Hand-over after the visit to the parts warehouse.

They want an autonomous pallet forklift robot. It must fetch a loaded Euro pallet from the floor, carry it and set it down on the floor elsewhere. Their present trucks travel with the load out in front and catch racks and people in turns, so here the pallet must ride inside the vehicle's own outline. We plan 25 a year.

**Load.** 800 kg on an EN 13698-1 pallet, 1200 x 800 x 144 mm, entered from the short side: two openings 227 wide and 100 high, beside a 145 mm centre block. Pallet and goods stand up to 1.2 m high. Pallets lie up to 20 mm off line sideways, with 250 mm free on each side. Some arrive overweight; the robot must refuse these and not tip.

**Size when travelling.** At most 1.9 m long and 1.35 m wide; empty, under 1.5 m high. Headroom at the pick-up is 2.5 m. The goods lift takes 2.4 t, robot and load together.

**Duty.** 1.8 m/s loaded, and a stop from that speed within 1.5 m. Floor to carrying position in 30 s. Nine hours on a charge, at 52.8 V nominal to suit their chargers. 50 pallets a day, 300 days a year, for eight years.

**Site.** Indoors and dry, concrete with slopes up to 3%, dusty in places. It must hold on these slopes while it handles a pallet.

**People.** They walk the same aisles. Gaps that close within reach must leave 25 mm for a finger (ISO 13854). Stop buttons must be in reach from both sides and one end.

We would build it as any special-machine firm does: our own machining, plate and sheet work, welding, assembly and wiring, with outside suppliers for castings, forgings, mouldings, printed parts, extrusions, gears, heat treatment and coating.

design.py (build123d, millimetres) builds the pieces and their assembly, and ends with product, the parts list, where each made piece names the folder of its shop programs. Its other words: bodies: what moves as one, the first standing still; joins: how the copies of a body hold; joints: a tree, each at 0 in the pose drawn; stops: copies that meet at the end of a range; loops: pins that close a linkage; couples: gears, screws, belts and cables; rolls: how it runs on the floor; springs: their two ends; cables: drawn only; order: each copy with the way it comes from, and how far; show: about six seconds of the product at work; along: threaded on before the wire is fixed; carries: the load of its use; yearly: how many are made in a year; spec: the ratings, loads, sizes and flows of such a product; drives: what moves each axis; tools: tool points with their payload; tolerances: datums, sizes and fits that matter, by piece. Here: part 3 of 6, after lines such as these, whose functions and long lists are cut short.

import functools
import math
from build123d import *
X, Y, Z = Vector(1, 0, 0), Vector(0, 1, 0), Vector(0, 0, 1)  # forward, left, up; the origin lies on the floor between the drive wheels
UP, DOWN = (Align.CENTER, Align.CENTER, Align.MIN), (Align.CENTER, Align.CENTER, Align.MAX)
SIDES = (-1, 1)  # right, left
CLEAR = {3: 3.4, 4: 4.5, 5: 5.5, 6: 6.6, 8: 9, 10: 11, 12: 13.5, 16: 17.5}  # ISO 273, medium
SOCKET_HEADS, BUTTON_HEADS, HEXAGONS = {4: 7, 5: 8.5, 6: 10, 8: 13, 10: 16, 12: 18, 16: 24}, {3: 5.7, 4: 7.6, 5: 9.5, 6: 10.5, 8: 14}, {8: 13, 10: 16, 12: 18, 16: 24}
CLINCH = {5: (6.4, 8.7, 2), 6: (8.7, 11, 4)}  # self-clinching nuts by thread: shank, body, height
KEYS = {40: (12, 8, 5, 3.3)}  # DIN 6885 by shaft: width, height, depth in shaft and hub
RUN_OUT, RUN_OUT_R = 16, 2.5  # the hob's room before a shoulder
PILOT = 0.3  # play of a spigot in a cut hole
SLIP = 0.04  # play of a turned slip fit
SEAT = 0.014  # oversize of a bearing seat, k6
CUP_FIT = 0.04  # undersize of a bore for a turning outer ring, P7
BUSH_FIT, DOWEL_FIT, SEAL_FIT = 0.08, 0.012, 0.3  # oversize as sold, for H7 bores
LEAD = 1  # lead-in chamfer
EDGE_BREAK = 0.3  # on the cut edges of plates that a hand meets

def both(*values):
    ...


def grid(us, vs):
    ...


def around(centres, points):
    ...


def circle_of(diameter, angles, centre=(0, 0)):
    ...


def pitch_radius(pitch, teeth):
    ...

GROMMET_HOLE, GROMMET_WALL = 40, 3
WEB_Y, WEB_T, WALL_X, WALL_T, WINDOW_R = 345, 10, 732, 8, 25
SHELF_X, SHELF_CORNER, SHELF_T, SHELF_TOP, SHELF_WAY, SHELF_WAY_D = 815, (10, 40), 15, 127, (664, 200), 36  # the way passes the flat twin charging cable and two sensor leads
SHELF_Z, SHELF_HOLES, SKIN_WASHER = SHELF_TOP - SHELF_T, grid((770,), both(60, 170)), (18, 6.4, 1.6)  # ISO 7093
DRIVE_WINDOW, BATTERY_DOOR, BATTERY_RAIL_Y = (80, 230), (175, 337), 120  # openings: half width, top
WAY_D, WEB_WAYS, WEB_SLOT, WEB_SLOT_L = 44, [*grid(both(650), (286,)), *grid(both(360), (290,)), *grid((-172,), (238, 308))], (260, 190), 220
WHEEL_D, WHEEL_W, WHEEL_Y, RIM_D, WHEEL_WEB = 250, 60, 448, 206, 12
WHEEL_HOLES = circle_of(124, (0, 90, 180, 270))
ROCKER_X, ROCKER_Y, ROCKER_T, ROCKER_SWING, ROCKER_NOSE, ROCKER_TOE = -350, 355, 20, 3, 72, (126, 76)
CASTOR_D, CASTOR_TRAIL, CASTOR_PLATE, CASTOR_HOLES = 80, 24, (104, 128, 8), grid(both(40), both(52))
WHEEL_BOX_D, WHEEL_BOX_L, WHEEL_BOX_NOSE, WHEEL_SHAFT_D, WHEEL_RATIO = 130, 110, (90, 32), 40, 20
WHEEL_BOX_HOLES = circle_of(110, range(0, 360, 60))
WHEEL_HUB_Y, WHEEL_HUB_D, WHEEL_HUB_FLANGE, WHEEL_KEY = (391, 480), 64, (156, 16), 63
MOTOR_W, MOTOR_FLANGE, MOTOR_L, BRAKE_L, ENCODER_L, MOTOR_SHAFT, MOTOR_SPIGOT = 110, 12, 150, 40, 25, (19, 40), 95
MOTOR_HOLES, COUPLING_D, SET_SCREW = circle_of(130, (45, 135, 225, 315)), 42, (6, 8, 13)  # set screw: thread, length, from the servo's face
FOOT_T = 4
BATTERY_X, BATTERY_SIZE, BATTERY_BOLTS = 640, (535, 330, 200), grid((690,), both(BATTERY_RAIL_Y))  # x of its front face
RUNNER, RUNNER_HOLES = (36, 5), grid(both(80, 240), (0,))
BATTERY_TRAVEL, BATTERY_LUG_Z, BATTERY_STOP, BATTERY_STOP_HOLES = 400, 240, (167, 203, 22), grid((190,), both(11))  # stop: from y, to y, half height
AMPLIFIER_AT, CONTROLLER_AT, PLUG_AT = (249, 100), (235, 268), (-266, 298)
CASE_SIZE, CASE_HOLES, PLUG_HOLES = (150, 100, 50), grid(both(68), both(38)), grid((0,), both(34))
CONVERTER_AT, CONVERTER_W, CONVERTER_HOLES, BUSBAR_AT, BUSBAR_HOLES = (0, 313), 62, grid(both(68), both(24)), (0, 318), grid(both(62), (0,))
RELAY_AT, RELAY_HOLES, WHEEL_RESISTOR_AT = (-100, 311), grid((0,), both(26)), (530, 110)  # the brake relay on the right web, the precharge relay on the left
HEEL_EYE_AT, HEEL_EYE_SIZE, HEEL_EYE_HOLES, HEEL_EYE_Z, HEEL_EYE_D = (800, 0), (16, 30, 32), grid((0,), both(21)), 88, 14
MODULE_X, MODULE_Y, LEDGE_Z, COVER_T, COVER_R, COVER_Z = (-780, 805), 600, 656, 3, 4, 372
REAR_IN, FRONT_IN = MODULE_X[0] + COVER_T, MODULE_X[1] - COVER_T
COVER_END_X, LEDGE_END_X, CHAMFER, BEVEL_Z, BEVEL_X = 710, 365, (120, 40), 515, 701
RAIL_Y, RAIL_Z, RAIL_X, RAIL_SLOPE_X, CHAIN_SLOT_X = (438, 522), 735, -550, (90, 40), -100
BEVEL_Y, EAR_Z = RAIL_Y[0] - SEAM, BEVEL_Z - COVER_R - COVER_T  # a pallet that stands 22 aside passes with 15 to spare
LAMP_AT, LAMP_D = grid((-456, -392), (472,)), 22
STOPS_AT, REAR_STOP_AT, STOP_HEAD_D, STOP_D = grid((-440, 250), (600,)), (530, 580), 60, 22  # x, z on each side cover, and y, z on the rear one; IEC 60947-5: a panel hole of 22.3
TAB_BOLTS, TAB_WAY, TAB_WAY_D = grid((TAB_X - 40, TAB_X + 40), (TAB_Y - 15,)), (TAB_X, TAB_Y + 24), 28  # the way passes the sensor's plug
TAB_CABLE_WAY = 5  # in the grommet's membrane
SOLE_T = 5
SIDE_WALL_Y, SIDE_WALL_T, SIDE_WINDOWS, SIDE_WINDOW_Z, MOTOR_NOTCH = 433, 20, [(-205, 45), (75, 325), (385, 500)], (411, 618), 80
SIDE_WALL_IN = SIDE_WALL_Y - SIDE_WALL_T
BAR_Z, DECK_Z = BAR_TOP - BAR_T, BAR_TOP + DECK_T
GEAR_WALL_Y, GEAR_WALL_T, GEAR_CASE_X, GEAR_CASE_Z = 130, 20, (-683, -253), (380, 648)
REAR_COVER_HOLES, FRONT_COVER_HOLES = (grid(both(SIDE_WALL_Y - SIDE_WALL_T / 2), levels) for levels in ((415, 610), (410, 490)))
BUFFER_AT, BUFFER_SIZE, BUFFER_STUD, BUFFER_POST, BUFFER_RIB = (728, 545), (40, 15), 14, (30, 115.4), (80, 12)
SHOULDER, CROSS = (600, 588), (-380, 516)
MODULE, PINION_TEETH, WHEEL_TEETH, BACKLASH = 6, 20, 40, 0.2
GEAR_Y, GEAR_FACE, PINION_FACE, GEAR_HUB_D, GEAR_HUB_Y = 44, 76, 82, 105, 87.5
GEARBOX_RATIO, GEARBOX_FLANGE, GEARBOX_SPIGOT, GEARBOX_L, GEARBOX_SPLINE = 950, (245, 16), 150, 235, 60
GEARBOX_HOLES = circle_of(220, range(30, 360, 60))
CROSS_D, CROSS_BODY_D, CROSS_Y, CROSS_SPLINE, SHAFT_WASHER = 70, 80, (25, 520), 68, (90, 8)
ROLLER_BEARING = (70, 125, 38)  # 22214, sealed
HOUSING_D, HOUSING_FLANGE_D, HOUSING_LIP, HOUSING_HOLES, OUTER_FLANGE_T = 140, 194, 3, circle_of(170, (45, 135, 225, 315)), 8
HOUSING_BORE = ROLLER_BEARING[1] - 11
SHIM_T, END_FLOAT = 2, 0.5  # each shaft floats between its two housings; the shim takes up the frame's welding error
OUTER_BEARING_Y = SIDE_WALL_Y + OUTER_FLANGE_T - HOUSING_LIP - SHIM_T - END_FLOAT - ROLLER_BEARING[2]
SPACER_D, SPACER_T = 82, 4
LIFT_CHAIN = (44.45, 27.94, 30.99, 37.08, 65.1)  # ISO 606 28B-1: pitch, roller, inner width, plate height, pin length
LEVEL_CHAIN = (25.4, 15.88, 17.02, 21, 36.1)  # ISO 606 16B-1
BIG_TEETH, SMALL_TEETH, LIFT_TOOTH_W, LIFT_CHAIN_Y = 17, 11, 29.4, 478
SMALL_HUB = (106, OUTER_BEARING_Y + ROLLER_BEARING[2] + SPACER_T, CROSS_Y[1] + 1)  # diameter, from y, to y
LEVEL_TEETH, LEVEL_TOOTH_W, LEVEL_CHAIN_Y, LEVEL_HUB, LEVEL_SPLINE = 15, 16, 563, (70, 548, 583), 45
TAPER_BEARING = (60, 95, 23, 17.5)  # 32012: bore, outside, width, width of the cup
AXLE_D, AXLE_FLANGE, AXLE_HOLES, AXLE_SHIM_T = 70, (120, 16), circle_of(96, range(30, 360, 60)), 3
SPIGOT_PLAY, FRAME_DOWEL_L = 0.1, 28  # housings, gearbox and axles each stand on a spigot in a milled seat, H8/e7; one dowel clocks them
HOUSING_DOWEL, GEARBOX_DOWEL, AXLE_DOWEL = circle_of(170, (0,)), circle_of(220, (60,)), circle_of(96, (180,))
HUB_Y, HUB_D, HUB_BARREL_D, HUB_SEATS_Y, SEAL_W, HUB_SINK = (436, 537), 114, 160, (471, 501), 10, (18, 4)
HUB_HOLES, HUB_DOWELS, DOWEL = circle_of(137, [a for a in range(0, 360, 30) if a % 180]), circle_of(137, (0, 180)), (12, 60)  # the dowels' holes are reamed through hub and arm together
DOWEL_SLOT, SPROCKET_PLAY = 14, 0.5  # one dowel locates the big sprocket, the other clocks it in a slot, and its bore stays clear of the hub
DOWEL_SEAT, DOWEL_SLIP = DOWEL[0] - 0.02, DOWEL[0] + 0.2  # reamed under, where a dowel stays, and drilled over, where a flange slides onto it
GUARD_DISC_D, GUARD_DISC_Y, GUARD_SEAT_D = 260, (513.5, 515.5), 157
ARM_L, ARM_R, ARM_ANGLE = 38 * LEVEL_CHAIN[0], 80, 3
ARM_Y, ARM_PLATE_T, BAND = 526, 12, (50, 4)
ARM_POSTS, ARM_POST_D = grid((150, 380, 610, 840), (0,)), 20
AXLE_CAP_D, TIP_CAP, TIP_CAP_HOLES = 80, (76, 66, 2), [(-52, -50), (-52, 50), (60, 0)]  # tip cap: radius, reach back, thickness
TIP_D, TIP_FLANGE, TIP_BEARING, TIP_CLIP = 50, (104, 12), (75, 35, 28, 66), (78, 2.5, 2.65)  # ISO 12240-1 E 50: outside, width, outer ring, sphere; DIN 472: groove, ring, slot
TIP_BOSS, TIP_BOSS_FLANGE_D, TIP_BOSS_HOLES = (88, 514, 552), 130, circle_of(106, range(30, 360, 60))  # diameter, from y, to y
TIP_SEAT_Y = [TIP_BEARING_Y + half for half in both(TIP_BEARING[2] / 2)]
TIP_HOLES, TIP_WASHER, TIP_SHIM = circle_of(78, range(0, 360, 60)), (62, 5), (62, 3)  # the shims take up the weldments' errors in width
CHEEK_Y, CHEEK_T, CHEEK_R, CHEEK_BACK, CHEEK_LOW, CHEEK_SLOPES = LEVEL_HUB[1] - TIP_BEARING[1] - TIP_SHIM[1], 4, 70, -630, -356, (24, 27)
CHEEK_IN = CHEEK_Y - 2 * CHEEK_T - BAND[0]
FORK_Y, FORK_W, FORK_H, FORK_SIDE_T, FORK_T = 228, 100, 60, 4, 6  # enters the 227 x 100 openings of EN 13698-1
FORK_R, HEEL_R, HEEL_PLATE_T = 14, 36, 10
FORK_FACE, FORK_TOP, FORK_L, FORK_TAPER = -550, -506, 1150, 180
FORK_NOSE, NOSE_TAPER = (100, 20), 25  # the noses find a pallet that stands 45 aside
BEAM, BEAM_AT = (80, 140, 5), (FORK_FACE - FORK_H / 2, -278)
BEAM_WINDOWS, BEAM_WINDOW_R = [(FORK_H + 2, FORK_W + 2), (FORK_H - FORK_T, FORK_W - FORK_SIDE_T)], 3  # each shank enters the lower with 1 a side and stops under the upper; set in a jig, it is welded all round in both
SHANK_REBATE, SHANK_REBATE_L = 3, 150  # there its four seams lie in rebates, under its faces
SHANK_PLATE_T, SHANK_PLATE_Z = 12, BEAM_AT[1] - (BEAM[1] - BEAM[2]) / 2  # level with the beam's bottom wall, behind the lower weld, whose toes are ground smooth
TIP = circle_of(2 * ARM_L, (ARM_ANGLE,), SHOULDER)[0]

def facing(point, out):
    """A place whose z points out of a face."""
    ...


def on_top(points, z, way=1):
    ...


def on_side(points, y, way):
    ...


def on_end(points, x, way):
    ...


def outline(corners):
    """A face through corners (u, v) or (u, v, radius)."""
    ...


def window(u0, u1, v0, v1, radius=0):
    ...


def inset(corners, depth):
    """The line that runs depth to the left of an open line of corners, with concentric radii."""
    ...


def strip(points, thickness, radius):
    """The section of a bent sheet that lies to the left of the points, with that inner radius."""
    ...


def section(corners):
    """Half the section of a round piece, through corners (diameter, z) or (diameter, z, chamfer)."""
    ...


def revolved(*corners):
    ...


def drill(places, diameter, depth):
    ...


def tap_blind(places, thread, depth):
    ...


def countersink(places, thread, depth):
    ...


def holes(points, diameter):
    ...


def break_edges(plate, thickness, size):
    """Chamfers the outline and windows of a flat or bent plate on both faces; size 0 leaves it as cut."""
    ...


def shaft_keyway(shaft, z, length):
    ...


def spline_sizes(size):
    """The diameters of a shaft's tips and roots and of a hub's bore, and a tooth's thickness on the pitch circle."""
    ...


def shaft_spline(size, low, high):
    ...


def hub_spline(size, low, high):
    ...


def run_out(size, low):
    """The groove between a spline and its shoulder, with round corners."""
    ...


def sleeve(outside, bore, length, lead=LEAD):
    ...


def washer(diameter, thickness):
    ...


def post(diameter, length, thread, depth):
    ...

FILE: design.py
def make_front_cover(edge_break=EDGE_BREAK):
    with BuildPart() as cover:
        extrude(Plane.XZ * strip([(MODULE_X[1], COVER_Z), (MODULE_X[1], BEVEL_Z), (BEVEL_X, DECK_Z)], COVER_T, COVER_R), BEVEL_Y, both=True)
        extrude(Plane.YZ.offset(FRONT_IN) * window(*both(RAIL_Y[1]), COVER_Z, EAR_Z), COVER_T)
        drill(on_end(FRONT_COVER_HOLES, MODULE_X[1], 1), CLEAR[6], COVER_T)
        drill(on_end(LAMP_AT, MODULE_X[1], 1), LAMP_D + PILOT, COVER_T)
        break_edges(cover, COVER_T, edge_break)
    return cover.part


def make_rear_cover(edge_break=EDGE_BREAK):
    with BuildPart() as cover:
        with BuildSketch():
            add(window(-MODULE_Y, MODULE_Y, COVER_Z, LEDGE_Z, COVER_R + COVER_T))
            holes(REAR_COVER_HOLES, CLEAR[6])
            holes([REAR_STOP_AT], STOP_D + PILOT)
        extrude(amount=COVER_T)
        break_edges(cover, COVER_T, edge_break)
    return cover.part


# ---- Lift drive
def tip_diameter(teeth):
    return MODULE * (teeth + 2)


def cut_teeth(teeth, low, high):
    """Involute gaps of 20 degrees, with a tooth on +x; the hob's rounded corners give the roots their fillets."""
    radius, pressure, corner = MODULE * teeth / 2, math.radians(20), 0.2 * MODULE
    base, depth, half = radius * math.cos(pressure), 1.25 * MODULE - corner, math.pi * MODULE / 4 + BACKLASH / 2
    involute = lambda r: math.tan(a := math.acos(base / max(r, base))) - a

    def root_point(slope):
        run = depth * math.tan(slope)
        point = Vector(radius - depth - corner * math.cos(slope), run + corner * math.sin(slope))
        return point.length, math.atan2(point.Y, point.X) + (half - depth * math.tan(pressure) - corner / math.cos(pressure) - run) / radius

    root = [root_point(math.radians(a)) for a in (0, 15, 30, 45, 55, 63, 70)]
    radii = [root[-1][0] + (radius + MODULE + 1 - root[-1][0]) * (k / 6) ** 2 for k in range(1, 7)]
    flank = root[-1:] + [(r, half / radius + involute(r) - involute(radius)) for r in radii]
    at = lambda point, side: circle_of(2 * point[0], [side * math.degrees(point[1])])[0]
    with BuildSketch() as gap:
        with BuildLine():
            for side in SIDES:
                Spline(*[at(point, side) for point in root])
                Spline(*[at(point, side) for point in flank])
            ThreePointArc(*(at(root[0], side) for side in (-1, 0, 1)))
            Line(*(at(flank[-1], side) for side in SIDES))
        make_face()
    with BuildSketch() as gaps:
        with PolarLocations(0, teeth, 180 / teeth):
            add(gap.sketch)
    extrude(Plane.XY.offset(low) * gaps.sketch, high - low, dir=Z, mode=Mode.SUBTRACT)


def pinion_blank():
    tips, bore = tip_diameter(PINION_TEETH), spline_sizes(GEARBOX_SPLINE)[2]
    return revolved((bore, 0, LEAD), (tips, 0), (tips, PINION_FACE), (bore, PINION_FACE, LEAD))


def make_pinion():
    with BuildPart() as pinion:
        add(pinion_blank())
        cut_teeth(PINION_TEETH, 0, PINION_FACE)
        hub_spline(GEARBOX_SPLINE, 0, PINION_FACE)
    return pinion.part


GEAR_SPAN = [GEAR_Y + half for half in both(GEAR_FACE / 2)]


def gear_blank():
    tips, bore = tip_diameter(WHEEL_TEETH), spline_sizes(CROSS_SPLINE)[2]
    return revolved((bore, -GEAR_HUB_Y, LEAD), (GEAR_HUB_D, -GEAR_HUB_Y, LEAD), (GEAR_HUB_D, GEAR_SPAN[0]), (tips, GEAR_SPAN[0]), (tips, GEAR_SPAN[1]), (GEAR_HUB_D, GEAR_SPAN[1]),
                    (GEAR_HUB_D, GEAR_HUB_Y, LEAD), (bore, GEAR_HUB_Y, LEAD))


def make_gear_wheel():
    """Its long hub joins the two cross shafts."""
    with BuildPart() as gear:
        add(gear_blank())
        cut_teeth(WHEEL_TEETH, *GEAR_SPAN)
        hub_spline(CROSS_SPLINE, *both(GEAR_HUB_Y))
    return gear.part


CROSS_SEATS_Y = ((GEAR_WALL_Y - ROLLER_BEARING[2] - SPACER_T + 0.5, GEAR_WALL_Y), (OUTER_BEARING_Y, SMALL_HUB[1] - 0.5))
CROSS_RUN_OUTS = (CROSS_SEATS_Y[0][0] - RUN_OUT, CROSS_SEATS_Y[1][1])
CROSS_SPLINES_Y = ((CROSS_Y[0], CROSS_RUN_OUTS[0] + RUN_OUT_R), (CROSS_RUN_OUTS[1] + RUN_OUT - RUN_OUT_R, CROSS_Y[1]))


def cross_shaft_blank():
    tips, seat, (inner, outer) = spline_sizes(CROSS_SPLINE)[0], CROSS_D + SEAT, CROSS_SEATS_Y
    with BuildPart() as shaft:
        revolve(section([(0, CROSS_Y[0]), (tips, CROSS_Y[0], LEAD), (tips, inner[0]), (seat, inner[0], LEAD / 2), (seat, inner[1]), (CROSS_BODY_D, inner[1]),
                         (CROSS_BODY_D, outer[0]), (seat, outer[0]), (seat, outer[1], LEAD / 2), (tips, outer[1]), (tips, CROSS_Y[1], LEAD), (0, CROSS_Y[1])]), Axis.Z)
        tap_blind(on_top([(0, 0)], CROSS_Y[1]), 16, 30)
    return shaft.part


def make_cross_shaft():
    with BuildPart() as shaft:
        add(cross_shaft_blank())
        for groove, span in zip(CROSS_RUN_OUTS, CROSS_SPLINES_Y):
            run_out(CROSS_SPLINE, groove)
            shaft_spline(CROSS_SPLINE, *span)
    return shaft.part


def housing(spigot, pocket):
    bore, fit, end = ROLLER_BEARING[1], HOUSING_D - SPIGOT_PLAY, pocket + HOUSING_LIP
    add(revolved((bore, 0, LEAD), (fit, 0, LEAD), (fit, spigot), (HOUSING_FLANGE_D, spigot), (HOUSING_FLANGE_D, end, LEAD), (HOUSING_BORE, end), (HOUSING_BORE, pocket), (bore, pocket)))
    drill(on_top(HOUSING_DOWEL, end), DOWEL_SLIP, end - spigot)


def make_bearing_housing():
    with BuildPart() as body:
        housing(GEAR_WALL_T, ROLLER_BEARING[2])
        drill(on_top(HOUSING_HOLES, GEAR_WALL_T, -1), 12, HOUSING_D)
    return body.part


def make_outer_housing():
    spigot = SIDE_WALL_Y - OUTER_BEARING_Y
    with BuildPart() as body:
        housing(spigot, ROLLER_BEARING[2] + END_FLOAT + SHIM_T)
        countersink(on_top(HOUSING_HOLES, spigot + OUTER_FLANGE_T), 8, OUTER_FLANGE_T)
    return body.part


def make_bearing_shim():
    """Cut from the thickness, 0.5 to 4, that leaves its shaft's end float."""
    with BuildPart() as shim:
        with BuildSketch():
            Circle((ROLLER_BEARING[1] - PILOT) / 2)
            holes([(0, 0)], HOUSING_BORE - 4)
        extrude(amount=SHIM_T)
    return shim.part


def make_spacer():
    """The inner two are faced to suit the gear's hub."""
    return sleeve(SPACER_D, CROSS_D + 0.1, SPACER_T, 0.6)


def make_shaft_washer():
    return washer(*SHAFT_WASHER)


# ---- Shoulders
CONES_Y, CONE_SETBACK = (HUB_SEATS_Y[0] - TAPER_BEARING[2], HUB_SEATS_Y[1] + TAPER_BEARING[2]), 1
STUB_END, STUB_SHOULDER_Y, AXLE_SEAT_Y = LEVEL_HUB[2] - 1, LEVEL_HUB[1] - 1, SIDE_WALL_IN - AXLE_SHIM_T
HUB_SHOULDER_Y = LIFT_CHAIN_Y + LIFT_TOOTH_W / 2


def splined_stub(blank):
    with BuildPart() as stub:
        add(blank)
        run_out(LEVEL_SPLINE, STUB_SHOULDER_Y)
        shaft_spline(LEVEL_SPLINE, STUB_SHOULDER_Y + RUN_OUT - RUN_OUT_R, STUB_END)
    return stub.part


def axle_blank():
    back, neck, seat, stub = AXLE_SEAT_Y - AXLE_FLANGE[1], AXLE_D - SPIGOT_PLAY, TAPER_BEARING[0] - SLIP, spline_sizes(LEVEL_SPLINE)[0]
    with BuildPart() as axle:
        revolve(section([(0, back), (AXLE_FLANGE[0], back, LEAD), (AXLE_FLANGE[0], AXLE_SEAT_Y), (neck, AXLE_SEAT_Y), (neck, CONES_Y[0], LEAD), (seat, CONES_Y[0]),
                         (seat, STUB_SHOULDER_Y - (seat - stub) / 2), (stub, STUB_SHOULDER_Y), (stub, STUB_END, LEAD), (0, STUB_END)]), Axis.Z)  # the cone clears the hob
        drill(on_top(AXLE_HOLES, AXLE_SEAT_Y), CLEAR[12], AXLE_FLANGE[1])
        drill(on_top(AXLE_DOWEL, AXLE_SEAT_Y), DOWEL_SLIP, AXLE_FLANGE[1])
        tap_blind(on_top([(0, 0)], STUB_END), 12, 24)
    return axle.part


def make_axle():
    """Stands still on the side wall; it carries the arm's bearings and the fixed levelling sprocket."""
    return splined_stub(axle_blank())


def make_axle_shim():
    """Cut from the thickness that sets the axle at its width."""
    with BuildPart() as shim:
        with BuildSketch():
            Circle(AXLE_FLANGE[0] / 2)
            holes([(0, 0)], AXLE_D + PILOT)
            holes(AXLE_HOLES + AXLE_DOWEL, CLEAR[12])
        extrude(amount=AXLE_SHIM_T)
    return shim.part


def make_shoulder_hub():
    bore, spigot = TAPER_BEARING[1] - CUP_FIT, HUB_D - SLIP
    with BuildPart() as hub:
        revolve(section([(bore, HUB_Y[0], LEAD), (spigot, HUB_Y[0], LEAD), (spigot, HUB_SHOULDER_Y), (GUARD_SEAT_D, HUB_SHOULDER_Y, LEAD), (GUARD_SEAT_D, GUARD_DISC_Y[1]),
                         (HUB_BARREL_D, GUARD_DISC_Y[1]), (HUB_BARREL_D, ARM_Y, LEAD), (spigot, ARM_Y), (spigot, HUB_Y[1], LEAD),
                         (bore, HUB_Y[1], LEAD), (bore, HUB_SEATS_Y[1]), (bore - 9, HUB_SEATS_Y[1]), (bore - 9, HUB_SEATS_Y[0]), (bore, HUB_SEATS_Y[0])]), Axis.Z)
        drill(on_top(HUB_HOLES, ARM_Y), CLEAR[10], ARM_Y - HUB_SHOULDER_Y)
        drill(on_top(HUB_DOWELS, ARM_Y), DOWEL_SEAT, ARM_Y - HUB_SHOULDER_Y)
    return hub.part


def make_guard_disc():
    """Turns behind the rail wall's slot, and keeps fingers from the lift chain."""
    with BuildPart() as disc:
        with BuildSketch():
            Circle(GUARD_DISC_D / 2)
            holes([(0, 0)], GUARD_SEAT_D + PILOT)
        extrude(amount=GUARD_DISC_Y[1] - GUARD_DISC_Y[0])
    return disc.part


def make_cone_spacer():
    """The axle cap clamps both cones against it; it is faced to suit, which sets the bearings' play."""
    return sleeve(AXLE_D, TAPER_BEARING[0] + 0.05, HUB_SEATS_Y[1] - HUB_SEATS_Y[0] + 2 * CONE_SETBACK)


def make_seal_sleeve():
    return sleeve(AXLE_D, TAPER_BEARING[0] + 0.05, LEVEL_HUB[1] - CONES_Y[1])


def countersunk_disc(diameter, thickness, thread):
    with BuildPart() as disc:
        revolve(section([(0, 0), (diameter, 0), (diameter, thickness, LEAD), (0, thickness)]), Axis.Z)
        countersink(on_top([(0, 0)], thickness), thread, thickness)
    return disc.part


def make_axle_cap():
    return countersunk_disc(AXLE_CAP_D, MODULE_Y + 1 - LEVEL_HUB[2], 12)


# ---- Arms, drawn along x from the shoulder; both sides take the same pieces
def arm_outline(depth=0):
    return Pos(ARM_L / 2, 0) * SlotCenterToCenter(ARM_L, 2 * (ARM_R - depth), mode=Mode.PRIVATE)


def make_arm_plate(edge_break=EDGE_BREAK):
    with BuildPart() as plate:
        with BuildSketch():
            add(arm_outline())
            holes([(0, 0)], HUB_D + PILOT)
            holes(HUB_HOLES, 10)
            holes(HUB_DOWELS, DOWEL_SEAT)
            holes([(ARM_L, 0)], TIP_BOSS[0] + PILOT)
            holes(around([(ARM_L, 0)], TIP_BOSS_HOLES), 8)
        extrude(amount=ARM_PLATE_T)
        break_edges(plate, ARM_PLATE_T, edge_break)
    return plate.part


def make_arm_band():
    with BuildPart() as band:
        with BuildSketch():
            add(arm_outline())
            add(arm_outline(BAND[1]), mode=Mode.SUBTRACT)
            add(window(ARM_L / 2, 2 * ARM_L, *both(2 * ARM_R)), mode=Mode.SUBTRACT)
        extrude(amount=BAND[0])
    return band.part


def make_arm_post():
    return post(ARM_POST_D, BAND[0], 6, 14)


def tip_boss_blank():
    (spigot, back, end), bore, lip = TIP_BOSS, TIP_BEARING[0] - CUP_FIT, TIP_BEARING[3] + 3
    with BuildPart() as boss:
        add(revolved((lip, back), (TIP_BOSS_FLANGE_D, back, LEAD), (TIP_BOSS_FLANGE_D, ARM_Y), (spigot, ARM_Y), (spigot, end, LEAD), (bore, end, LEAD / 2), (bore, TIP_SEAT_Y[0]), (lip, TIP_SEAT_Y[0])))
        countersink(on_top(TIP_BOSS_HOLES, back, -1), 8, ARM_Y - back)
    return boss.part


def make_tip_boss():
    """Screwed to the welded arm; its spherical bearing takes up what arms and cradle lean."""
    with BuildPart() as boss:
        add(tip_boss_blank())
        drill(on_top([(0, 0)], TIP_SEAT_Y[1] + TIP_CLIP[2]), TIP_CLIP[0], TIP_CLIP[2])
    return boss.part


def make_arm_cover(edge_break=EDGE_BREAK):
    with BuildPart() as cover:
        with BuildSketch():
            add(arm_outline())
            holes([(0, 0)], AXLE_CAP_D + 6)
            holes([(ARM_L, 0)], TIP_WASHER[0] + 6)
            holes(ARM_POSTS, CLEAR[6])
            holes(around([(ARM_L, 0)], TIP_CAP_HOLES), 3)
        extrude(amount=COVER_T)
        break_edges(cover, COVER_T, edge_break)
    return cover.part


def make_tip_cap():
    radius, back, thickness = TIP_CAP
    with BuildPart() as cap:
        with BuildSketch():
            Circle(radius)
            add(outline([(-back, -radius, 6), (0, -radius), (0, radius), (-back, radius, 6)]))
            add(window(-2 * radius, -back, -radius, radius), mode=Mode.SUBTRACT)
            holes(TIP_CAP_HOLES, CLEAR[3])
        extrude(amount=thickness)
    return cap.part


def tip_pin_blank():
    back, stub = CHEEK_IN - TIP_FLANGE[1], spline_sizes(LEVEL_SPLINE)[0]
    with BuildPart() as pin:
        revolve(section([(0, back), (TIP_FLANGE[0], back, LEAD / 2), (TIP_FLANGE[0], CHEEK_IN), (TIP_D - SLIP, CHEEK_IN), (TIP_D - SLIP, STUB_SHOULDER_Y, LEAD), (stub, STUB_SHOULDER_Y),
                         (stub, STUB_END, LEAD), (0, STUB_END)]), Axis.Z)
        countersink(on_top(TIP_HOLES, back, -1), 10, TIP_FLANGE[1])
        tap_blind(on_top([(0, 0)], STUB_END), 8, 18)
    return pin.part


def make_tip_pin():
    return splined_stub(tip_pin_blank())


def make_tip_washer():
    """Clamps sprocket, inner ring and shim against the cheek; it runs 3 clear of the tip cap."""
    return countersunk_disc(*TIP_WASHER, 8)

# ---- Cradle, drawn in x, z from the arms' tips
def cheek_line():
    """From the foot of the cheek's back, round its nose, to the head of its back."""
    upper, lower = map(math.radians, CHEEK_SLOPES)
    apex = circle_of(2 * CHEEK_R / math.sin((lower - upper) / 2), [sum(CHEEK_SLOPES) / 2])[0]
    return [(CHEEK_BACK, CHEEK_LOW), ((CHEEK_LOW + CHEEK_R / math.cos(lower)) / math.tan(lower), CHEEK_LOW, 5 * BAND[1]), (*apex, CHEEK_R),
            (CHEEK_BACK, CHEEK_BACK * math.tan(upper) + CHEEK_R / math.cos(upper))]


CHEEK_BACK_H = round(cheek_line()[-1][1] - CHEEK_LOW - 2 * BAND[1] - 0.5)


def make_cheek_plate(edge_break=EDGE_BREAK):
    with BuildPart() as plate:
        with BuildSketch():
            add(outline(cheek_line()))
            holes([(0, 0)], TIP_FLANGE[0] + PILOT)
        extrude(amount=CHEEK_T)
        break_edges(plate, CHEEK_T, edge_break)
    return plate.part


def make_cheek_band():
    with BuildPart() as band:
        extrude(outline(cheek_line() + inset(cheek_line(), BAND[1])[::-1]), BAND[0])
    return band.part


def make_cheek_back():
    with BuildPart() as back:
        Box(BAND[1], CHEEK_BACK_H, BAND[0], align=Align.MIN)
    return back.part


def make_cheek_boss():
    with BuildPart() as boss:
        add(sleeve(TIP_FLANGE[0], TIP_D, CHEEK_Y - CHEEK_IN))
        tap_blind(on_top(TIP_HOLES, 0, -1), 10, 22)
    return boss.part


def make_beam():
    width, height, wall = BEAM
    with BuildPart() as beam:
        with BuildSketch():
            RectangleRounded(width, height, 2 * wall)
            RectangleRounded(width - 2 * wall, height - 2 * wall, wall, mode=Mode.SUBTRACT)
        extrude(amount=CHEEK_IN, both=True)
        for size, way in zip(BEAM_WINDOWS, SIDES):
            with BuildSketch(Plane.XZ):
                with Locations(*grid((0,), both(FORK_Y))):
                    RectangleRounded(*size, BEAM_WINDOW_R)
            extrude(amount=height / 2, dir=way * Y, mode=Mode.SUBTRACT)
        ends, flanks = (beam.faces().sort_by(axis) for axis in (Axis.Z, Axis.Y))
        rims = [ends[0].outer_wire(), ends[-1].outer_wire(), *flanks[0].inner_wires(), *flanks[-1].inner_wires()]
        chamfer([edge for rim in rims for edge in rim.edges()], EDGE_BREAK)
    return beam.part


FORK_HEAD, FORK_END, FORK_INSIDE = BEAM_AT[1] + BEAM[1] / 2 - BEAM[2], FORK_FACE + FORK_L - FORK_NOSE[0], FORK_W - 2 * FORK_SIDE_T
FORK_TOP_LINE = [(FORK_END, FORK_TOP), (FORK_FACE, FORK_TOP), (FORK_FACE, FORK_HEAD)]
FORK_BACK_LINE = [(FORK_FACE - FORK_H, FORK_HEAD), (FORK_FACE - FORK_H, FORK_TOP - FORK_H), (FORK_END - FORK_TAPER, FORK_TOP - FORK_H), (FORK_END, FORK_TOP - FORK_NOSE[1])]


def fork_back_line():
    head, heel, knee, end = FORK_BACK_LINE
    return [head, (*heel, HEEL_R), (*knee, FORK_R + FORK_T), end]


def make_fork_side(edge_break=EDGE_BREAK):
    with BuildPart() as side:
        with BuildSketch():
            add(outline([*fork_back_line(), FORK_TOP_LINE[0], (*FORK_TOP_LINE[1], FORK_R), FORK_TOP_LINE[2]]))
            with Locations(*grid((FORK_FACE - FORK_H, FORK_FACE), (FORK_HEAD,))):
                RectangleRounded(2 * SHANK_REBATE, 2 * SHANK_REBATE_L, SHANK_REBATE - 1, mode=Mode.SUBTRACT)
        extrude(amount=FORK_SIDE_T)
        break_edges(side, FORK_SIDE_T, edge_break)
    return side.part


def make_fork_top(edge_break=EDGE_BREAK):
    with BuildPart() as top:
        extrude(strip(FORK_TOP_LINE, FORK_T, FORK_R), FORK_INSIDE / 2, both=True)
        break_edges(top, FORK_T, edge_break)
    return top.part


def make_fork_back(edge_break=EDGE_BREAK):
    with BuildPart() as back:
        extrude(outline(fork_back_line() + inset(fork_back_line(), FORK_T)[::-1]), FORK_INSIDE / 2, both=True)
        break_edges(back, FORK_T, edge_break)
    return back.part


HEEL_INNER = Vector(FORK_FACE + FORK_R, FORK_TOP + FORK_R) - Vector(1, 1).normalized() * (FORK_R + FORK_T)
HEEL_OUTER = Vector(FORK_BACK_LINE[1]) + Vector(HEEL_R, HEEL_R) - Vector(1, 1).normalized() * math.sqrt((HEEL_R - FORK_T) ** 2 - (HEEL_PLATE_T / 2) ** 2)


def make_heel_plate():
    """Stands on the heel's diagonal, and carries the pull of the top strip and the push of the back strip round the corner."""
    with BuildPart() as plate:
        extrude(window(0, math.floor(10 * (HEEL_OUTER - HEEL_INNER).length) / 10, *both(FORK_INSIDE / 2)), HEEL_PLATE_T / 2, both=True)
    return plate.part


def make_shank_plate():
    """Stands across the hollow shank, and keeps the beam's push from bending its faces; with a vent for welding."""
    with BuildPart() as plate:
        with BuildSketch():
            Rectangle(FORK_H - 2 * FORK_T, FORK_INSIDE)
            holes([(0, 0)], CLEAR[12])
        extrude(amount=SHANK_PLATE_T)
    return plate.part


def make_fork_cap():
    """Closes the shank's head, with a vent for welding."""
    with BuildPart() as cap:
        with BuildSketch():
            Rectangle(FORK_H - 2 * FORK_T, FORK_INSIDE)
            holes([(0, 0)], CLEAR[6])
        extrude(amount=FORK_T)
    return cap.part


def make_fork_nose():
    """Butt-welded all round, to the top and back strips and both sides."""
    length, thickness = FORK_NOSE
    with BuildPart() as nose:
        extrude(outline([(0, FORK_W / 2), (0, -FORK_W / 2), (length, NOSE_TAPER - FORK_W / 2, 20), (length, FORK_W / 2 - NOSE_TAPER, 20)]), thickness)
    return nose.part


# ---- Bought: fasteners
def ring(outside, bore, low, high):
    return revolved((bore, low), (outside, low), (outside, high), (bore, high))


@functools.cache
def make_screw(standard, d, length):
    head, height = {"ISO4762": (SOCKET_HEADS.get(d), d), "ISO7380": (BUTTON_HEADS.get(d), 0.55 * d), "ISO10642": (2.24 * d, 0), "ISO4017": (HEXAGONS.get(d), 0.63 * d),
                    "ISO4026": (d, 0), "ISO7045": (5.6, 2.4), "TAPPING": (8, 3.5)}[standard]
    with BuildPart() as screw:
        if standard == "TAPPING":
            add(revolved((0, -length), (0.8, -length), (d, 0.8 * d - length), (d, 0), (0, 0)))
        else:
            add(revolved((0, -length), (d, -length, 0.1 * d), (d, 0), (0, 0)))
        if standard == "ISO10642":
            Cone(d / 2, head / 2, 0.62 * d, align=DOWN)
        elif standard == "ISO4017":
            with BuildSketch():
                RegularPolygon(head / 2, 6, major_radius=False)
            extrude(amount=height)
        elif standard == "ISO4762":
            add(revolved((0, 0), (head, 0), (head, height, 0.09 * d), (0, height)))
        elif height:
            with BuildSketch(Plane.XZ):
                with BuildLine():
                    Polyline((0.23 * head, height), (0, height), (0, 0), (head / 2, 0), (head / 2, 0.15 * height))
                    RadiusArc((head / 2, 0.15 * height), (0.23 * head, height), -0.6 * head)
                make_face()
            revolve(axis=Axis.Z)
        if standard != "ISO4017":
            with BuildSketch(Plane.XY.offset(height)):
                RegularPolygon((0.4 if standard == "ISO4762" else 0.31) * d, 6, major_radius=False)
            extrude(amount=-0.4 * d, mode=Mode.SUBTRACT)
    return screw.part


def make_nut(d, flats, height):
    with BuildPart() as nut:
        with BuildSketch():
            RegularPolygon(flats / 2, 6, major_radius=False)
            holes([(0, 0)], d)
        extrude(amount=height)
    return nut.part


def make_key(shaft, length):
    with BuildPart() as key:
        with BuildSketch():
            SlotOverall(length, KEYS[shaft][0])
        extrude(amount=KEYS[shaft][1])
    return key.part


def make_dowel(length):
    d = DOWEL[0] + DOWEL_FIT
    return revolved((0, 0), (d, 0, 1.2), (d, length, 1.2), (0, length))


def make_clinch_nut(d):
    shank, body, height = CLINCH[d]
    return revolved((d, -0.9), (shank, -0.9), (shank, 0), (body, 0), (body, height), (d, height))


def make_grommet(hole, panel):
    bore, lip = hole - 2 * GROMMET_WALL, hole + 7
    return revolved((bore, -3), (lip, -3, 1), (lip, 0), (hole, 0), (hole, panel), (lip, panel), (lip, panel + 3, 1), (bore, panel + 3))


def make_tab_grommet():
    """Pushed in from above: a flange on the sole, a 0.8 barb under it; its membrane closes round the cable, and keeps dust and fingers from the lift chain."""
    bore, barb, flange = TAB_WAY_D - 2 * GROMMET_WALL, TAB_WAY_D + 1.6, TAB_WAY_D + 7
    return revolved((bore, -3), (TAB_WAY_D - 1, -3), (barb, 0), (TAB_WAY_D, 0), (TAB_WAY_D, SOLE_T), (flange, SOLE_T), (flange, SOLE_T + 3, 1),
                    (TAB_CABLE_WAY, SOLE_T + 3), (TAB_CABLE_WAY, SOLE_T + 1), (bore, SOLE_T + 1))


def make_edge_guard():
    """Edge profile, laid round a web's cable slot."""
    with BuildPart() as guard:
        for z, thickness, grown in ((-3, 3, 7), (0, WEB_T, 0), (WEB_T, 3, 7)):
            with BuildSketch(Plane.XY.offset(z)):
                SlotOverall(WEB_SLOT_L + grown, WAY_D + grown)
                SlotOverall(WEB_SLOT_L - 2 * GROMMET_WALL, WAY_D - 2 * GROMMET_WALL, mode=Mode.SUBTRACT)
            extrude(amount=thickness)
    return guard.part


def make_buffer_stud():
    return revolved((0, -BUFFER_STUD), (8, -BUFFER_STUD, 1), (8, 0), (BUFFER_SIZE[0], 0), (BUFFER_SIZE[0], 2.5), (0, 2.5))


def make_buffer():
    return revolved((0, 2.5), (BUFFER_SIZE[0], 2.5), (*BUFFER_SIZE, 2), (0, BUFFER_SIZE[1]))


# ---- Bought: bearings and seals
def make_bush(bore, outside, length, flange, thickness):
    return revolved((bore, thickness - length), (outside + BUSH_FIT, thickness - length, 0.5), (outside + BUSH_FIT, 0), (flange, 0), (flange, thickness), (bore, thickness, 1))


def roller_race(gap):
    bore, outside, width = ROLLER_BEARING
    return [(outside - 18 + gap, 0), (outside - 13 + gap, width / 2), (outside - 18 + gap, width)]


def make_roller_inner():
    bore, _, width = ROLLER_BEARING
    return revolved((bore, 0, 1), (bore + 14, 0), (bore + 14, 2), (roller_race(0)[0][0], 2), roller_race(0)[1], (roller_race(0)[0][0], width - 2), (bore + 14, width - 2), (bore + 14, width), (bore, width, 1))


def make_roller_outer():
    _, outside, width = ROLLER_BEARING
    return revolved(*roller_race(0.1)[::-1], (outside - SLIP / 2, 0, 1), (outside - SLIP / 2, width, 1))


def make_taper_cup():
    _, outside, _, width = TAPER_BEARING
    return revolved((outside - 16, 0), (outside, 0, 1), (outside, width), (outside - 6, width))


def make_taper_cone():
    bore, outside, width, cup = TAPER_BEARING
    return revolved((bore, CONE_SETBACK), (outside - 15.55, CONE_SETBACK), (outside - 6.1, cup), (outside - 6.1, width - 3), (bore + 14, width - 3), (bore + 14, width), (bore, width, 1))


def tip_sphere(diameter):
    with BuildSketch(Plane.XZ, mode=Mode.PRIVATE) as half:
        Circle(diameter / 2)
        add(window(0, diameter, *both(TIP_BEARING[1] / 2)), mode=Mode.INTERSECT)
    return half.sketch


def make_tip_inner():
    with BuildPart() as inner:
        revolve(tip_sphere(TIP_BEARING[3]), Axis.Z)
        drill(on_top([(0, 0)], TIP_BEARING[1] / 2), TIP_D, TIP_BEARING[1])
    return inner.part


def make_tip_outer():
    outside, _, width, sphere = TIP_BEARING
    with BuildPart() as outer:
        add(revolved((TIP_D, -width / 2), (outside, -width / 2, LEAD / 2), (outside, width / 2, LEAD / 2), (TIP_D, width / 2)))
        revolve(tip_sphere(sphere + 2 * SLIP), Axis.Z, mode=Mode.SUBTRACT)
    return outer.part


def make_tip_clip():
    groove, thickness, _ = TIP_CLIP
    with BuildPart() as clip:
        with BuildSketch():
            Circle(groove / 2)
            holes([(0, 0)], groove - 13)
            add(window(-5, 5, -groove, 0), mode=Mode.SUBTRACT)
            holes(grid(both(8), (5 - groove / 2,)), 2.5)
        extrude(amount=thickness)
    return clip.part


def make_seal():
    outside = TAPER_BEARING[1] + SEAL_FIT
    return revolved((AXLE_D, 3), (AXLE_D + 6, 2), (outside - 5, 2), (outside - 5, 0), (outside, 0, 0.5), (outside, SEAL_W), (AXLE_D + 4, SEAL_W), (AXLE_D, SEAL_W - 3))


# ---- Bought: servos and gearboxes; z points along the shaft, from the mounting face
SERVO_SOCKETS = ((26, 25 - MOTOR_L), (20, -MOTOR_L - BRAKE_L - ENCODER_L / 2), (14, -MOTOR_L - BRAKE_L / 2))  # power, encoder, brake: diameter, z
SOCKET_R = MOTOR_W / 2 + 16


def servo_barrel(low, high):
    with BuildSketch() as barrel:
        RegularPolygon(MOTOR_W / 2, 8, major_radius=False, rotation=22.5)
        holes([(0, 0)], 25.1)
    extrude(Plane.XY.offset(low) * barrel.sketch, high - low, dir=Z)


def servo_socket(diameter, z):
    with Locations((SOCKET_R, 0, z)):
        Cylinder(diameter / 2, 32)
        with Locations((-SOCKET_R / 4, 0, 0)):
            Box(SOCKET_R / 2, diameter - 4, diameter - 4)


def make_servo_case():
    with BuildPart() as case:
        with BuildSketch():
            RectangleRounded(MOTOR_W, MOTOR_W, 6)
            holes(MOTOR_HOLES, CLEAR[8])
            holes([(0, 0)], 25.1)
        extrude(amount=-MOTOR_FLANGE)
        add(ring(MOTOR_SPIGOT, 25.1, 0, 3))
        servo_barrel(-MOTOR_L, -MOTOR_FLANGE)
        servo_socket(*SERVO_SOCKETS[0])
        drill([Pos(0, 0, -20)], 56, MOTOR_L - 35)
    return case.part


def make_servo_brake():
    with BuildPart() as brake:
        servo_barrel(-MOTOR_L - BRAKE_L, -MOTOR_L)
        diameter, z = SERVO_SOCKETS[2]
        with Locations((MOTOR_W / 2 + diameter / 2, 0, z)):
            Box(diameter + 4, 32, diameter + 4)
    return brake.part


def make_servo_encoder():
    face = -MOTOR_L - BRAKE_L
    with BuildPart() as encoder:
        add(revolved((0, face - ENCODER_L), (MOTOR_W - 20, face - ENCODER_L, 3), (MOTOR_W - 20, face), (25.1, face), (25.1, face - 16), (0, face - 16)))
        with Locations((SOCKET_R / 2 + 14, 0, SERVO_SOCKETS[1][1])):
            Cylinder(SERVO_SOCKETS[1][0] / 2, SOCKET_R - 28, rotation=(0, 90, 0))
    return encoder.part


def make_servo_rotor():
    (shaft, length), tail = MOTOR_SHAFT, -MOTOR_L - BRAKE_L - 15
    with BuildPart() as rotor:
        add(revolved((0, tail), (25, tail), (25, 15.1 - MOTOR_L), (55, 15.1 - MOTOR_L), (55, -20.1), (25, -20.1), (25, 3), (shaft - SLIP, 3), (shaft - SLIP, length, 1), (0, length)))
        with Locations((shaft / 2 - 0.5, 0, length / 2 + 3)):
            Box(6, 6, 28)  # its key
    return rotor.part


def make_gearbox_input(length):
    """Sun shaft with the coupling for the servo; it runs in the output's planet carrier."""
    with BuildPart() as shaft:
        add(revolved((MOTOR_SHAFT[0], 6 - length, 0.5), (COUPLING_D, 6 - length), (COUPLING_D, CARRIER_Z - 0.05), (20, CARRIER_Z - 0.05), (20, CARRIER_Z + 10), (0, CARRIER_Z + 10),
                   (0, MOTOR_SHAFT[1] + 2 - length), (MOTOR_SHAFT[0], MOTOR_SHAFT[1] + 2 - length)))
        with Locations((MOTOR_SHAFT[0] / 2 - 0.2, 0, 6 - length)):
            Box(6, 6.03, MOTOR_SHAFT[1] - 4, align=UP, mode=Mode.SUBTRACT)
        drill([facing((COUPLING_D / 2, 0, SET_SCREW[2] - length), X)], SET_SCREW[0], COUPLING_D / 2)
    return shaft.part


CARRIER_Z = -50


def motor_adapter(length, output_d, nose):
    with BuildSketch(mode=Mode.PRIVATE) as square:
        RectangleRounded(MOTOR_W, MOTOR_W, 6)
    extrude(Plane.XY.offset(-length) * square.sketch, 18, dir=Z)
    drill(on_top(MOTOR_HOLES, -length, -1), 8, 18)
    drill(on_top([(0, 0)], -length, -1), MOTOR_SPIGOT + SLIP, 5.9)
    drill(on_top([(0, 0)], -length, -1), COUPLING_D + 0.1, length)
    drill(on_side([(0, SET_SCREW[2] - length)], MOTOR_W / 2, 1), SET_SCREW[0] + 3, MOTOR_W)  # the way to the coupling's set screw
    drill([Pos(0, 0, nose)], output_d + 0.1, nose - CARRIER_Z + 0.1)
    drill([Pos(0, 0, CARRIER_Z + 20.1)], output_d + 20.2, 20.2)


def gearbox_output(journal, shaft, shoulder, end):
    with BuildPart() as output:
        add(revolved((0, CARRIER_Z), (journal + 20, CARRIER_Z), (journal + 20, CARRIER_Z + 20), (journal, CARRIER_Z + 20), (journal, shoulder), (shaft, shoulder), (shaft, end, 1), (0, end)))
        drill([Pos(0, 0, end)], 16, 32)
        drill(on_top([(0, 0)], CARRIER_Z, -1), 20.1, 10.1)
    return output.part


WHEEL_STUB = (WHEEL_HUB_Y[0] - ROCKER_Y, WHEEL_HUB_Y[1] - 1 - ROCKER_Y)
PINION_STUB = (GEAR_WALL_Y - GEAR_Y - PINION_FACE / 2, GEAR_WALL_Y - GEAR_Y + PINION_FACE / 2 - 1)


def make_wheel_gearbox():
    with BuildPart() as box:
        add(revolved((0, 18 - WHEEL_BOX_L), (WHEEL_BOX_D, 18 - WHEEL_BOX_L, 3), (WHEEL_BOX_D, 0, 1), (WHEEL_BOX_NOSE[0], 0), (*WHEEL_BOX_NOSE, 1), (0, WHEEL_BOX_NOSE[1])))
        motor_adapter(WHEEL_BOX_L, WHEEL_SHAFT_D + 10, WHEEL_BOX_NOSE[1])
        drill(on_top(WHEEL_BOX_HOLES, 0), 8, 20)
    return box.part


def make_wheel_gearbox_output():
    with BuildPart() as output:
        add(gearbox_output(WHEEL_SHAFT_D + 10, WHEEL_SHAFT_D - SLIP, *WHEEL_STUB))
        shaft_keyway(WHEEL_SHAFT_D, sum(WHEEL_STUB) / 2, WHEEL_KEY)
    return output.part


def make_lift_gearbox():
    flange, thickness = GEARBOX_FLANGE
    with BuildPart() as box:
        add(revolved((0, 18 - GEARBOX_L), (150, 18 - GEARBOX_L, 4), (150, -110), (190, -110, 4), (190, -thickness), (flange, -thickness, 1), (flange, 0), (GEARBOX_SPIGOT - SPIGOT_PLAY, 0),
                   (GEARBOX_SPIGOT - SPIGOT_PLAY, GEAR_WALL_T, 1), (0, GEAR_WALL_T)))
        motor_adapter(GEARBOX_L, GEARBOX_SPLINE + 15, GEAR_WALL_T)
        drill(on_top(GEARBOX_HOLES, 0), CLEAR[12], thickness)
        drill(on_top([(u, -v) for u, v in GEARBOX_DOWEL], 0), DOWEL_SLIP, thickness)
    return box.part


def make_lift_gearbox_output():
    with BuildPart() as output:
        add(gearbox_output(GEARBOX_SPLINE + 15, spline_sizes(GEARBOX_SPLINE)[0], *PINION_STUB))
        shaft_spline(GEARBOX_SPLINE, *PINION_STUB)
    return output.part


# ---- Bought: wheels and castors
def make_wheel_centre():
    half, web, inner = WHEEL_W / 2, WHEEL_WEB / 2, RIM_D - 16
    with BuildPart() as centre:
        add(revolved((WHEEL_HUB_D, -web, 1), (inner, -web, 6), (inner, -half), (RIM_D, -half), (RIM_D, half), (inner, half), (inner, web, 6), (WHEEL_HUB_D, web, 1)))
        drill(on_top(WHEEL_HOLES, web), CLEAR[12], WHEEL_WEB)
    return centre.part


def make_tread():
    with BuildPart() as tread:
        add(ring(WHEEL_D, RIM_D, *both(WHEEL_W / 2)))
        fillet(tread.edges().filter_by(GeomType.CIRCLE).group_by(SortBy.RADIUS)[-1], 5)
    return tread.part


CASTOR_AXLE = (CASTOR_TRAIL, 0, CASTOR_D / 2 - SHELF_Z)


def make_castor_plate():
    with BuildPart() as plate:
        with BuildSketch():
            RectangleRounded(*CASTOR_PLATE[:2], 10)
            holes(CASTOR_HOLES, CLEAR[10])
        extrude(amount=-CASTOR_PLATE[2])
        add(revolved((0, -22), (60, -22), (60, -16), (40, -16), (40, 0), (0, 0)))  # the swivel race
    return plate.part


def make_castor_fork():
    x, _, z = CASTOR_AXLE
    with BuildPart() as fork:
        add(revolved((0, -27), (92, -27, 3), (92, -CASTOR_PLATE[2] - 0.1), (40.1, -CASTOR_PLATE[2] - 0.1), (40.1, -15.9), (60.1, -15.9), (60.1, -22.1), (0, -22.1)))
        extrude(Plane.XZ * outline([(-38, -26), (x - 18, z - 20, 22), (x + 22, z - 20, 20), (x + 12, -26)]), 10, both=True)
        drill(on_side([(x, z)], 10, 1), 20.05, 20)
    return fork.part


def make_castor_wheels():
    return revolved((0, -39), (CASTOR_D, -39, 3), (CASTOR_D, -10.2, 3), (20, -10.2), (20, 10.2), (CASTOR_D, 10.2, 3), (CASTOR_D, 39, 3), (0, 39))


# ---- Bought: sprockets and chains
def chain_pins(pitch, near_teeth, far_teeth, far, seat):
    """The pins, from the turnbuckle clockwise round both sprockets, and the angle of a roller seat on the near one; seat is that of the far one."""
    near_r, far_r, far = pitch_radius(pitch, near_teeth), pitch_radius(pitch, far_teeth), Vector(far)
    lean, spread = math.degrees(math.atan2(far.Y, far.X)), math.degrees(math.asin((far_r - near_r) / far.length))
    top, low = lean + 90 + spread, lean - 90 - spread
    run = far.length * math.cos(math.radians(spread)) / pitch
    way = lambda angle: X.rotate(Axis.Z, angle)
    arrives, leaves = ((seat - angle) * far_teeth / 360 for angle in (top, low))
    meets = leaves + run
    parts = meets + near_teeth * (180 - 2 * spread) / 360

    def pin(k):
        if k < arrives:
            return far + way(top) * far_r + way(top + 90) * (arrives - k) * pitch
        if k < leaves:
            return far + way(seat - k * 360 / far_teeth) * far_r
        if k < meets:
            return far + way(low) * far_r + way(low - 90) * (k - leaves) * pitch
        if k < parts:
            return way(low - (k - meets) * 360 / near_teeth) * near_r
        return way(top) * near_r + way(top - 90) * (k - parts) * pitch

    first = math.ceil(arrives - run / 3)
    links = 2 * math.floor((parts - arrives + run - 4) / 2)
    return [pin(k) for k in range(first, first + links)], (low + meets * 360 / near_teeth) % (360 / near_teeth)


LIFT_PINS, CROSS_ANGLE = chain_pins(LIFT_CHAIN[0], SMALL_TEETH, BIG_TEETH, Vector(SHOULDER) - Vector(CROSS), ARM_ANGLE)
LEVEL_PINS, _ = chain_pins(LEVEL_CHAIN[0], LEVEL_TEETH, LEVEL_TEETH, Vector(TIP) - Vector(SHOULDER), 0)
LEVEL_STRANDS = [LEVEL_PINS[:38], LEVEL_PINS[42:]]  # with a turnbuckle in each run, the forks are set level and the chain tight
PINION_ANGLE = 180 / PINION_TEETH - CROSS_ANGLE * WHEEL_TEETH / PINION_TEETH


def make_chain(size, strands, rod):
    """Each strand is joined to the next by a turnbuckle."""
    pitch, roller, inner, height, width = size
    leaf = (width - inner) / 4 - 0.5
    between = lambda a, b: Location((a + b) / 2, math.degrees(math.atan2(b.Y - a.Y, b.X - a.X)))
    with BuildPart() as chain:
        for layer in (0, 1):
            with BuildSketch(Plane.XY.offset(inner / 2 + layer * leaf), Plane.XY.offset(-inner / 2 - (layer + 1) * leaf)):
                with Locations(*[between(a, b) for pins in strands for a, b in zip(pins[layer::2], pins[layer + 1::2])]):
                    SlotCenterToCenter(pitch, height - layer)
            extrude(amount=leaf)
        with BuildSketch():
            with Locations(*[pin for pins in strands for pin in pins]):
                Circle(roller / 2)
        extrude(amount=inner / 2, both=True)
        for before, after in zip(strands, strands[1:] + strands[:1]):
            gap = (after[0] - before[-1]).length
            with Locations(between(before[-1], after[0])):
                Cylinder(rod / 2, gap, rotation=(0, 90, 0))
                Cylinder(height / 2, gap / 2, rotation=(0, 90, 0))
    return chain.part


def sprocket_teeth(size, teeth, width, bore):
    """A toothed disc, ISO 606, with a roller seat on +x."""
    pitch, roller = size[:2]
    radius, seat, flare = pitch_radius(pitch, teeth), 0.505 * roller, math.radians(26)
    tips = 2 * radius + 0.8 * roller
    add(revolved((bore, -width / 2), (tips - pitch / 2, -width / 2), (tips, 3 - width / 2), (tips, width / 2 - 3), (tips - pitch / 2, width / 2), (bore, width / 2)))
    apex, mouth = -seat / math.sin(flare), 0.42 * roller
    gap = outline([(apex, 0, seat), *grid((mouth,), both((mouth - apex) * math.tan(flare)))])
    with BuildSketch(mode=Mode.PRIVATE) as gaps:
        with PolarLocations(radius, teeth):
            add(gap)
    extrude(gaps.sketch, width, both=True, mode=Mode.SUBTRACT)


def make_big_sprocket():
    """z points inboard."""
    with BuildPart() as sprocket:
        sprocket_teeth(LIFT_CHAIN, BIG_TEETH, LIFT_TOOTH_W, HUB_D + SPROCKET_PLAY)
        drill(on_top(HUB_HOLES, LIFT_TOOTH_W / 2), CLEAR[10], LIFT_TOOTH_W)
        drill(on_top(HUB_HOLES, LIFT_TOOTH_W / 2), *HUB_SINK)
        with BuildSketch():
            with Locations(HUB_DOWELS[0]):
                Circle(DOWEL[0] / 2)
            with Locations(HUB_DOWELS[1]):
                SlotOverall(DOWEL_SLOT, DOWEL[0] + SLIP)
        extrude(amount=LIFT_TOOTH_W / 2, both=True, mode=Mode.SUBTRACT)
    return sprocket.part


def hub_sprocket(size, teeth, width, middle, hub, spline):
    bore, low, high = spline_sizes(spline)[2], hub[1] - middle, hub[2] - middle
    with BuildPart() as sprocket:
        sprocket_teeth(size, teeth, width, bore)
        add(ring(hub[0], bore, low, high))
        hub_spline(spline, low, high)
        drill(on_top([(0, 0)], low, -1), spline + 0.5, 2 * RUN_OUT_R)
    return sprocket.part


def make_small_sprocket():
    return hub_sprocket(LIFT_CHAIN, SMALL_TEETH, LIFT_TOOTH_W, LIFT_CHAIN_Y, SMALL_HUB, CROSS_SPLINE)


def make_level_sprocket():
    return hub_sprocket(LEVEL_CHAIN, LEVEL_TEETH, LEVEL_TOOTH_W, LEVEL_CHAIN_Y, LEVEL_HUB, LEVEL_SPLINE)


# ---- Bought: electrics; z points away from the mounting face
def footed(size, points, thread=5, margin=7):
    """A case on a foot with screw holes."""
    reach = [max(max(abs(p[k]) for p in points) + margin, size[k] / 2) for k in (0, 1)]
    Box(2 * reach[0], 2 * reach[1], FOOT_T, align=UP)
    with BuildSketch(mode=Mode.PRIVATE) as plan:
        RectangleRounded(*size[:2], 4)
    extrude(plan.sketch, size[2])
    drill(on_top(points, FOOT_T), CLEAR[thread], FOOT_T)


def sockets(points, z, diameter, height=8):
    with Locations(*on_top(points, z)):
        Cylinder(diameter / 2, height, align=UP)


CASE_BODY, CASE_TOP = (CASE_SIZE[0] - 32, *CASE_SIZE[1:]), CASE_SIZE[2] + 8
TERMINAL_BOX, TERMINAL_Z, PLUG_Z = (48, 220, 56), PLUG_AT[1] - SHELF_TOP - RUNNER[1], 48
BATTERY_LUG = (WALL_X - BATTERY_TRAVEL - SOCKET_HEADS[8] / 2 - BATTERY_X, BATTERY_LUG_Z - SHELF_TOP - RUNNER[1])
RUNNER_AT = grid((-BATTERY_SIZE[0] / 2,), both(BATTERY_RAIL_Y))
CONTROL_PORTS = [(x, y) for y in (-30, 30, 0) for x in (-42, -14, 14, 42)]
SENSOR_PORTS, CONVERTER_PORTS = [p for y in (15, 43) for p in grid((-28, 0, 28), both(y))], grid((-42, -14, 14, 42), both(15))
FUSE_PORTS, BUSBAR_PORTS, CONTACTOR_PORTS = grid((-30, 0, 30), (0,)), grid((-42, -14, 14, 42), (0,)), [(-15, -12), (15, -12), (-15, 18), (15, 18)]
PRECHARGE_PORTS, RELAY_PORTS = grid(both(11), (4,)), grid(both(11), both(9))
BATTERY_SOCKETS, BATTERY_SOCKET_Z = grid((TERMINAL_BOX[0] / 2,), (-90, -60, 60)), TERMINAL_Z - TERMINAL_BOX[2] / 2 - 8  # main switch, CAN, charge enable


def make_finned_case():
    with BuildPart() as case:
        footed(CASE_BODY, CASE_HOLES)
        sockets(CONTROL_PORTS[:8], CASE_SIZE[2], 20)
        with Locations(*on_top(grid((0,), range(-12, 13, 6)), CASE_SIZE[2])):
            Box(CASE_BODY[0] - 8, 2, 8, align=UP)
    return case.part


def make_plain_case():
    with BuildPart() as case:
        footed(CASE_BODY, CASE_HOLES)
        sockets(CONTROL_PORTS, CASE_SIZE[2], 20)
        sockets(SENSOR_PORTS, CASE_SIZE[2], 12)
    return case.part


def make_converter():
    with BuildPart() as case:
        footed((CASE_BODY[0], CONVERTER_W, CASE_BODY[2]), CONVERTER_HOLES)
        sockets(CONVERTER_PORTS, CASE_SIZE[2], 20)
    return case.part


def make_relay(ports, diameter):
    with BuildPart() as unit:
        footed((48, 38, 30), RELAY_HOLES)
        sockets(ports, 30, diameter)
    return unit.part


def make_heel_eye():
    """Hangs under the shelf, and looks along +x at the pallet's middle block."""
    with BuildPart() as eye:
        footed(HEEL_EYE_SIZE, HEEL_EYE_HOLES, 4, 5)
        with Locations(facing((HEEL_EYE_SIZE[0] / 2, 0, SHELF_Z - HEEL_EYE_Z), X)):
            Cylinder(HEEL_EYE_D / 2 - 1, 28, align=UP)
    return eye.part
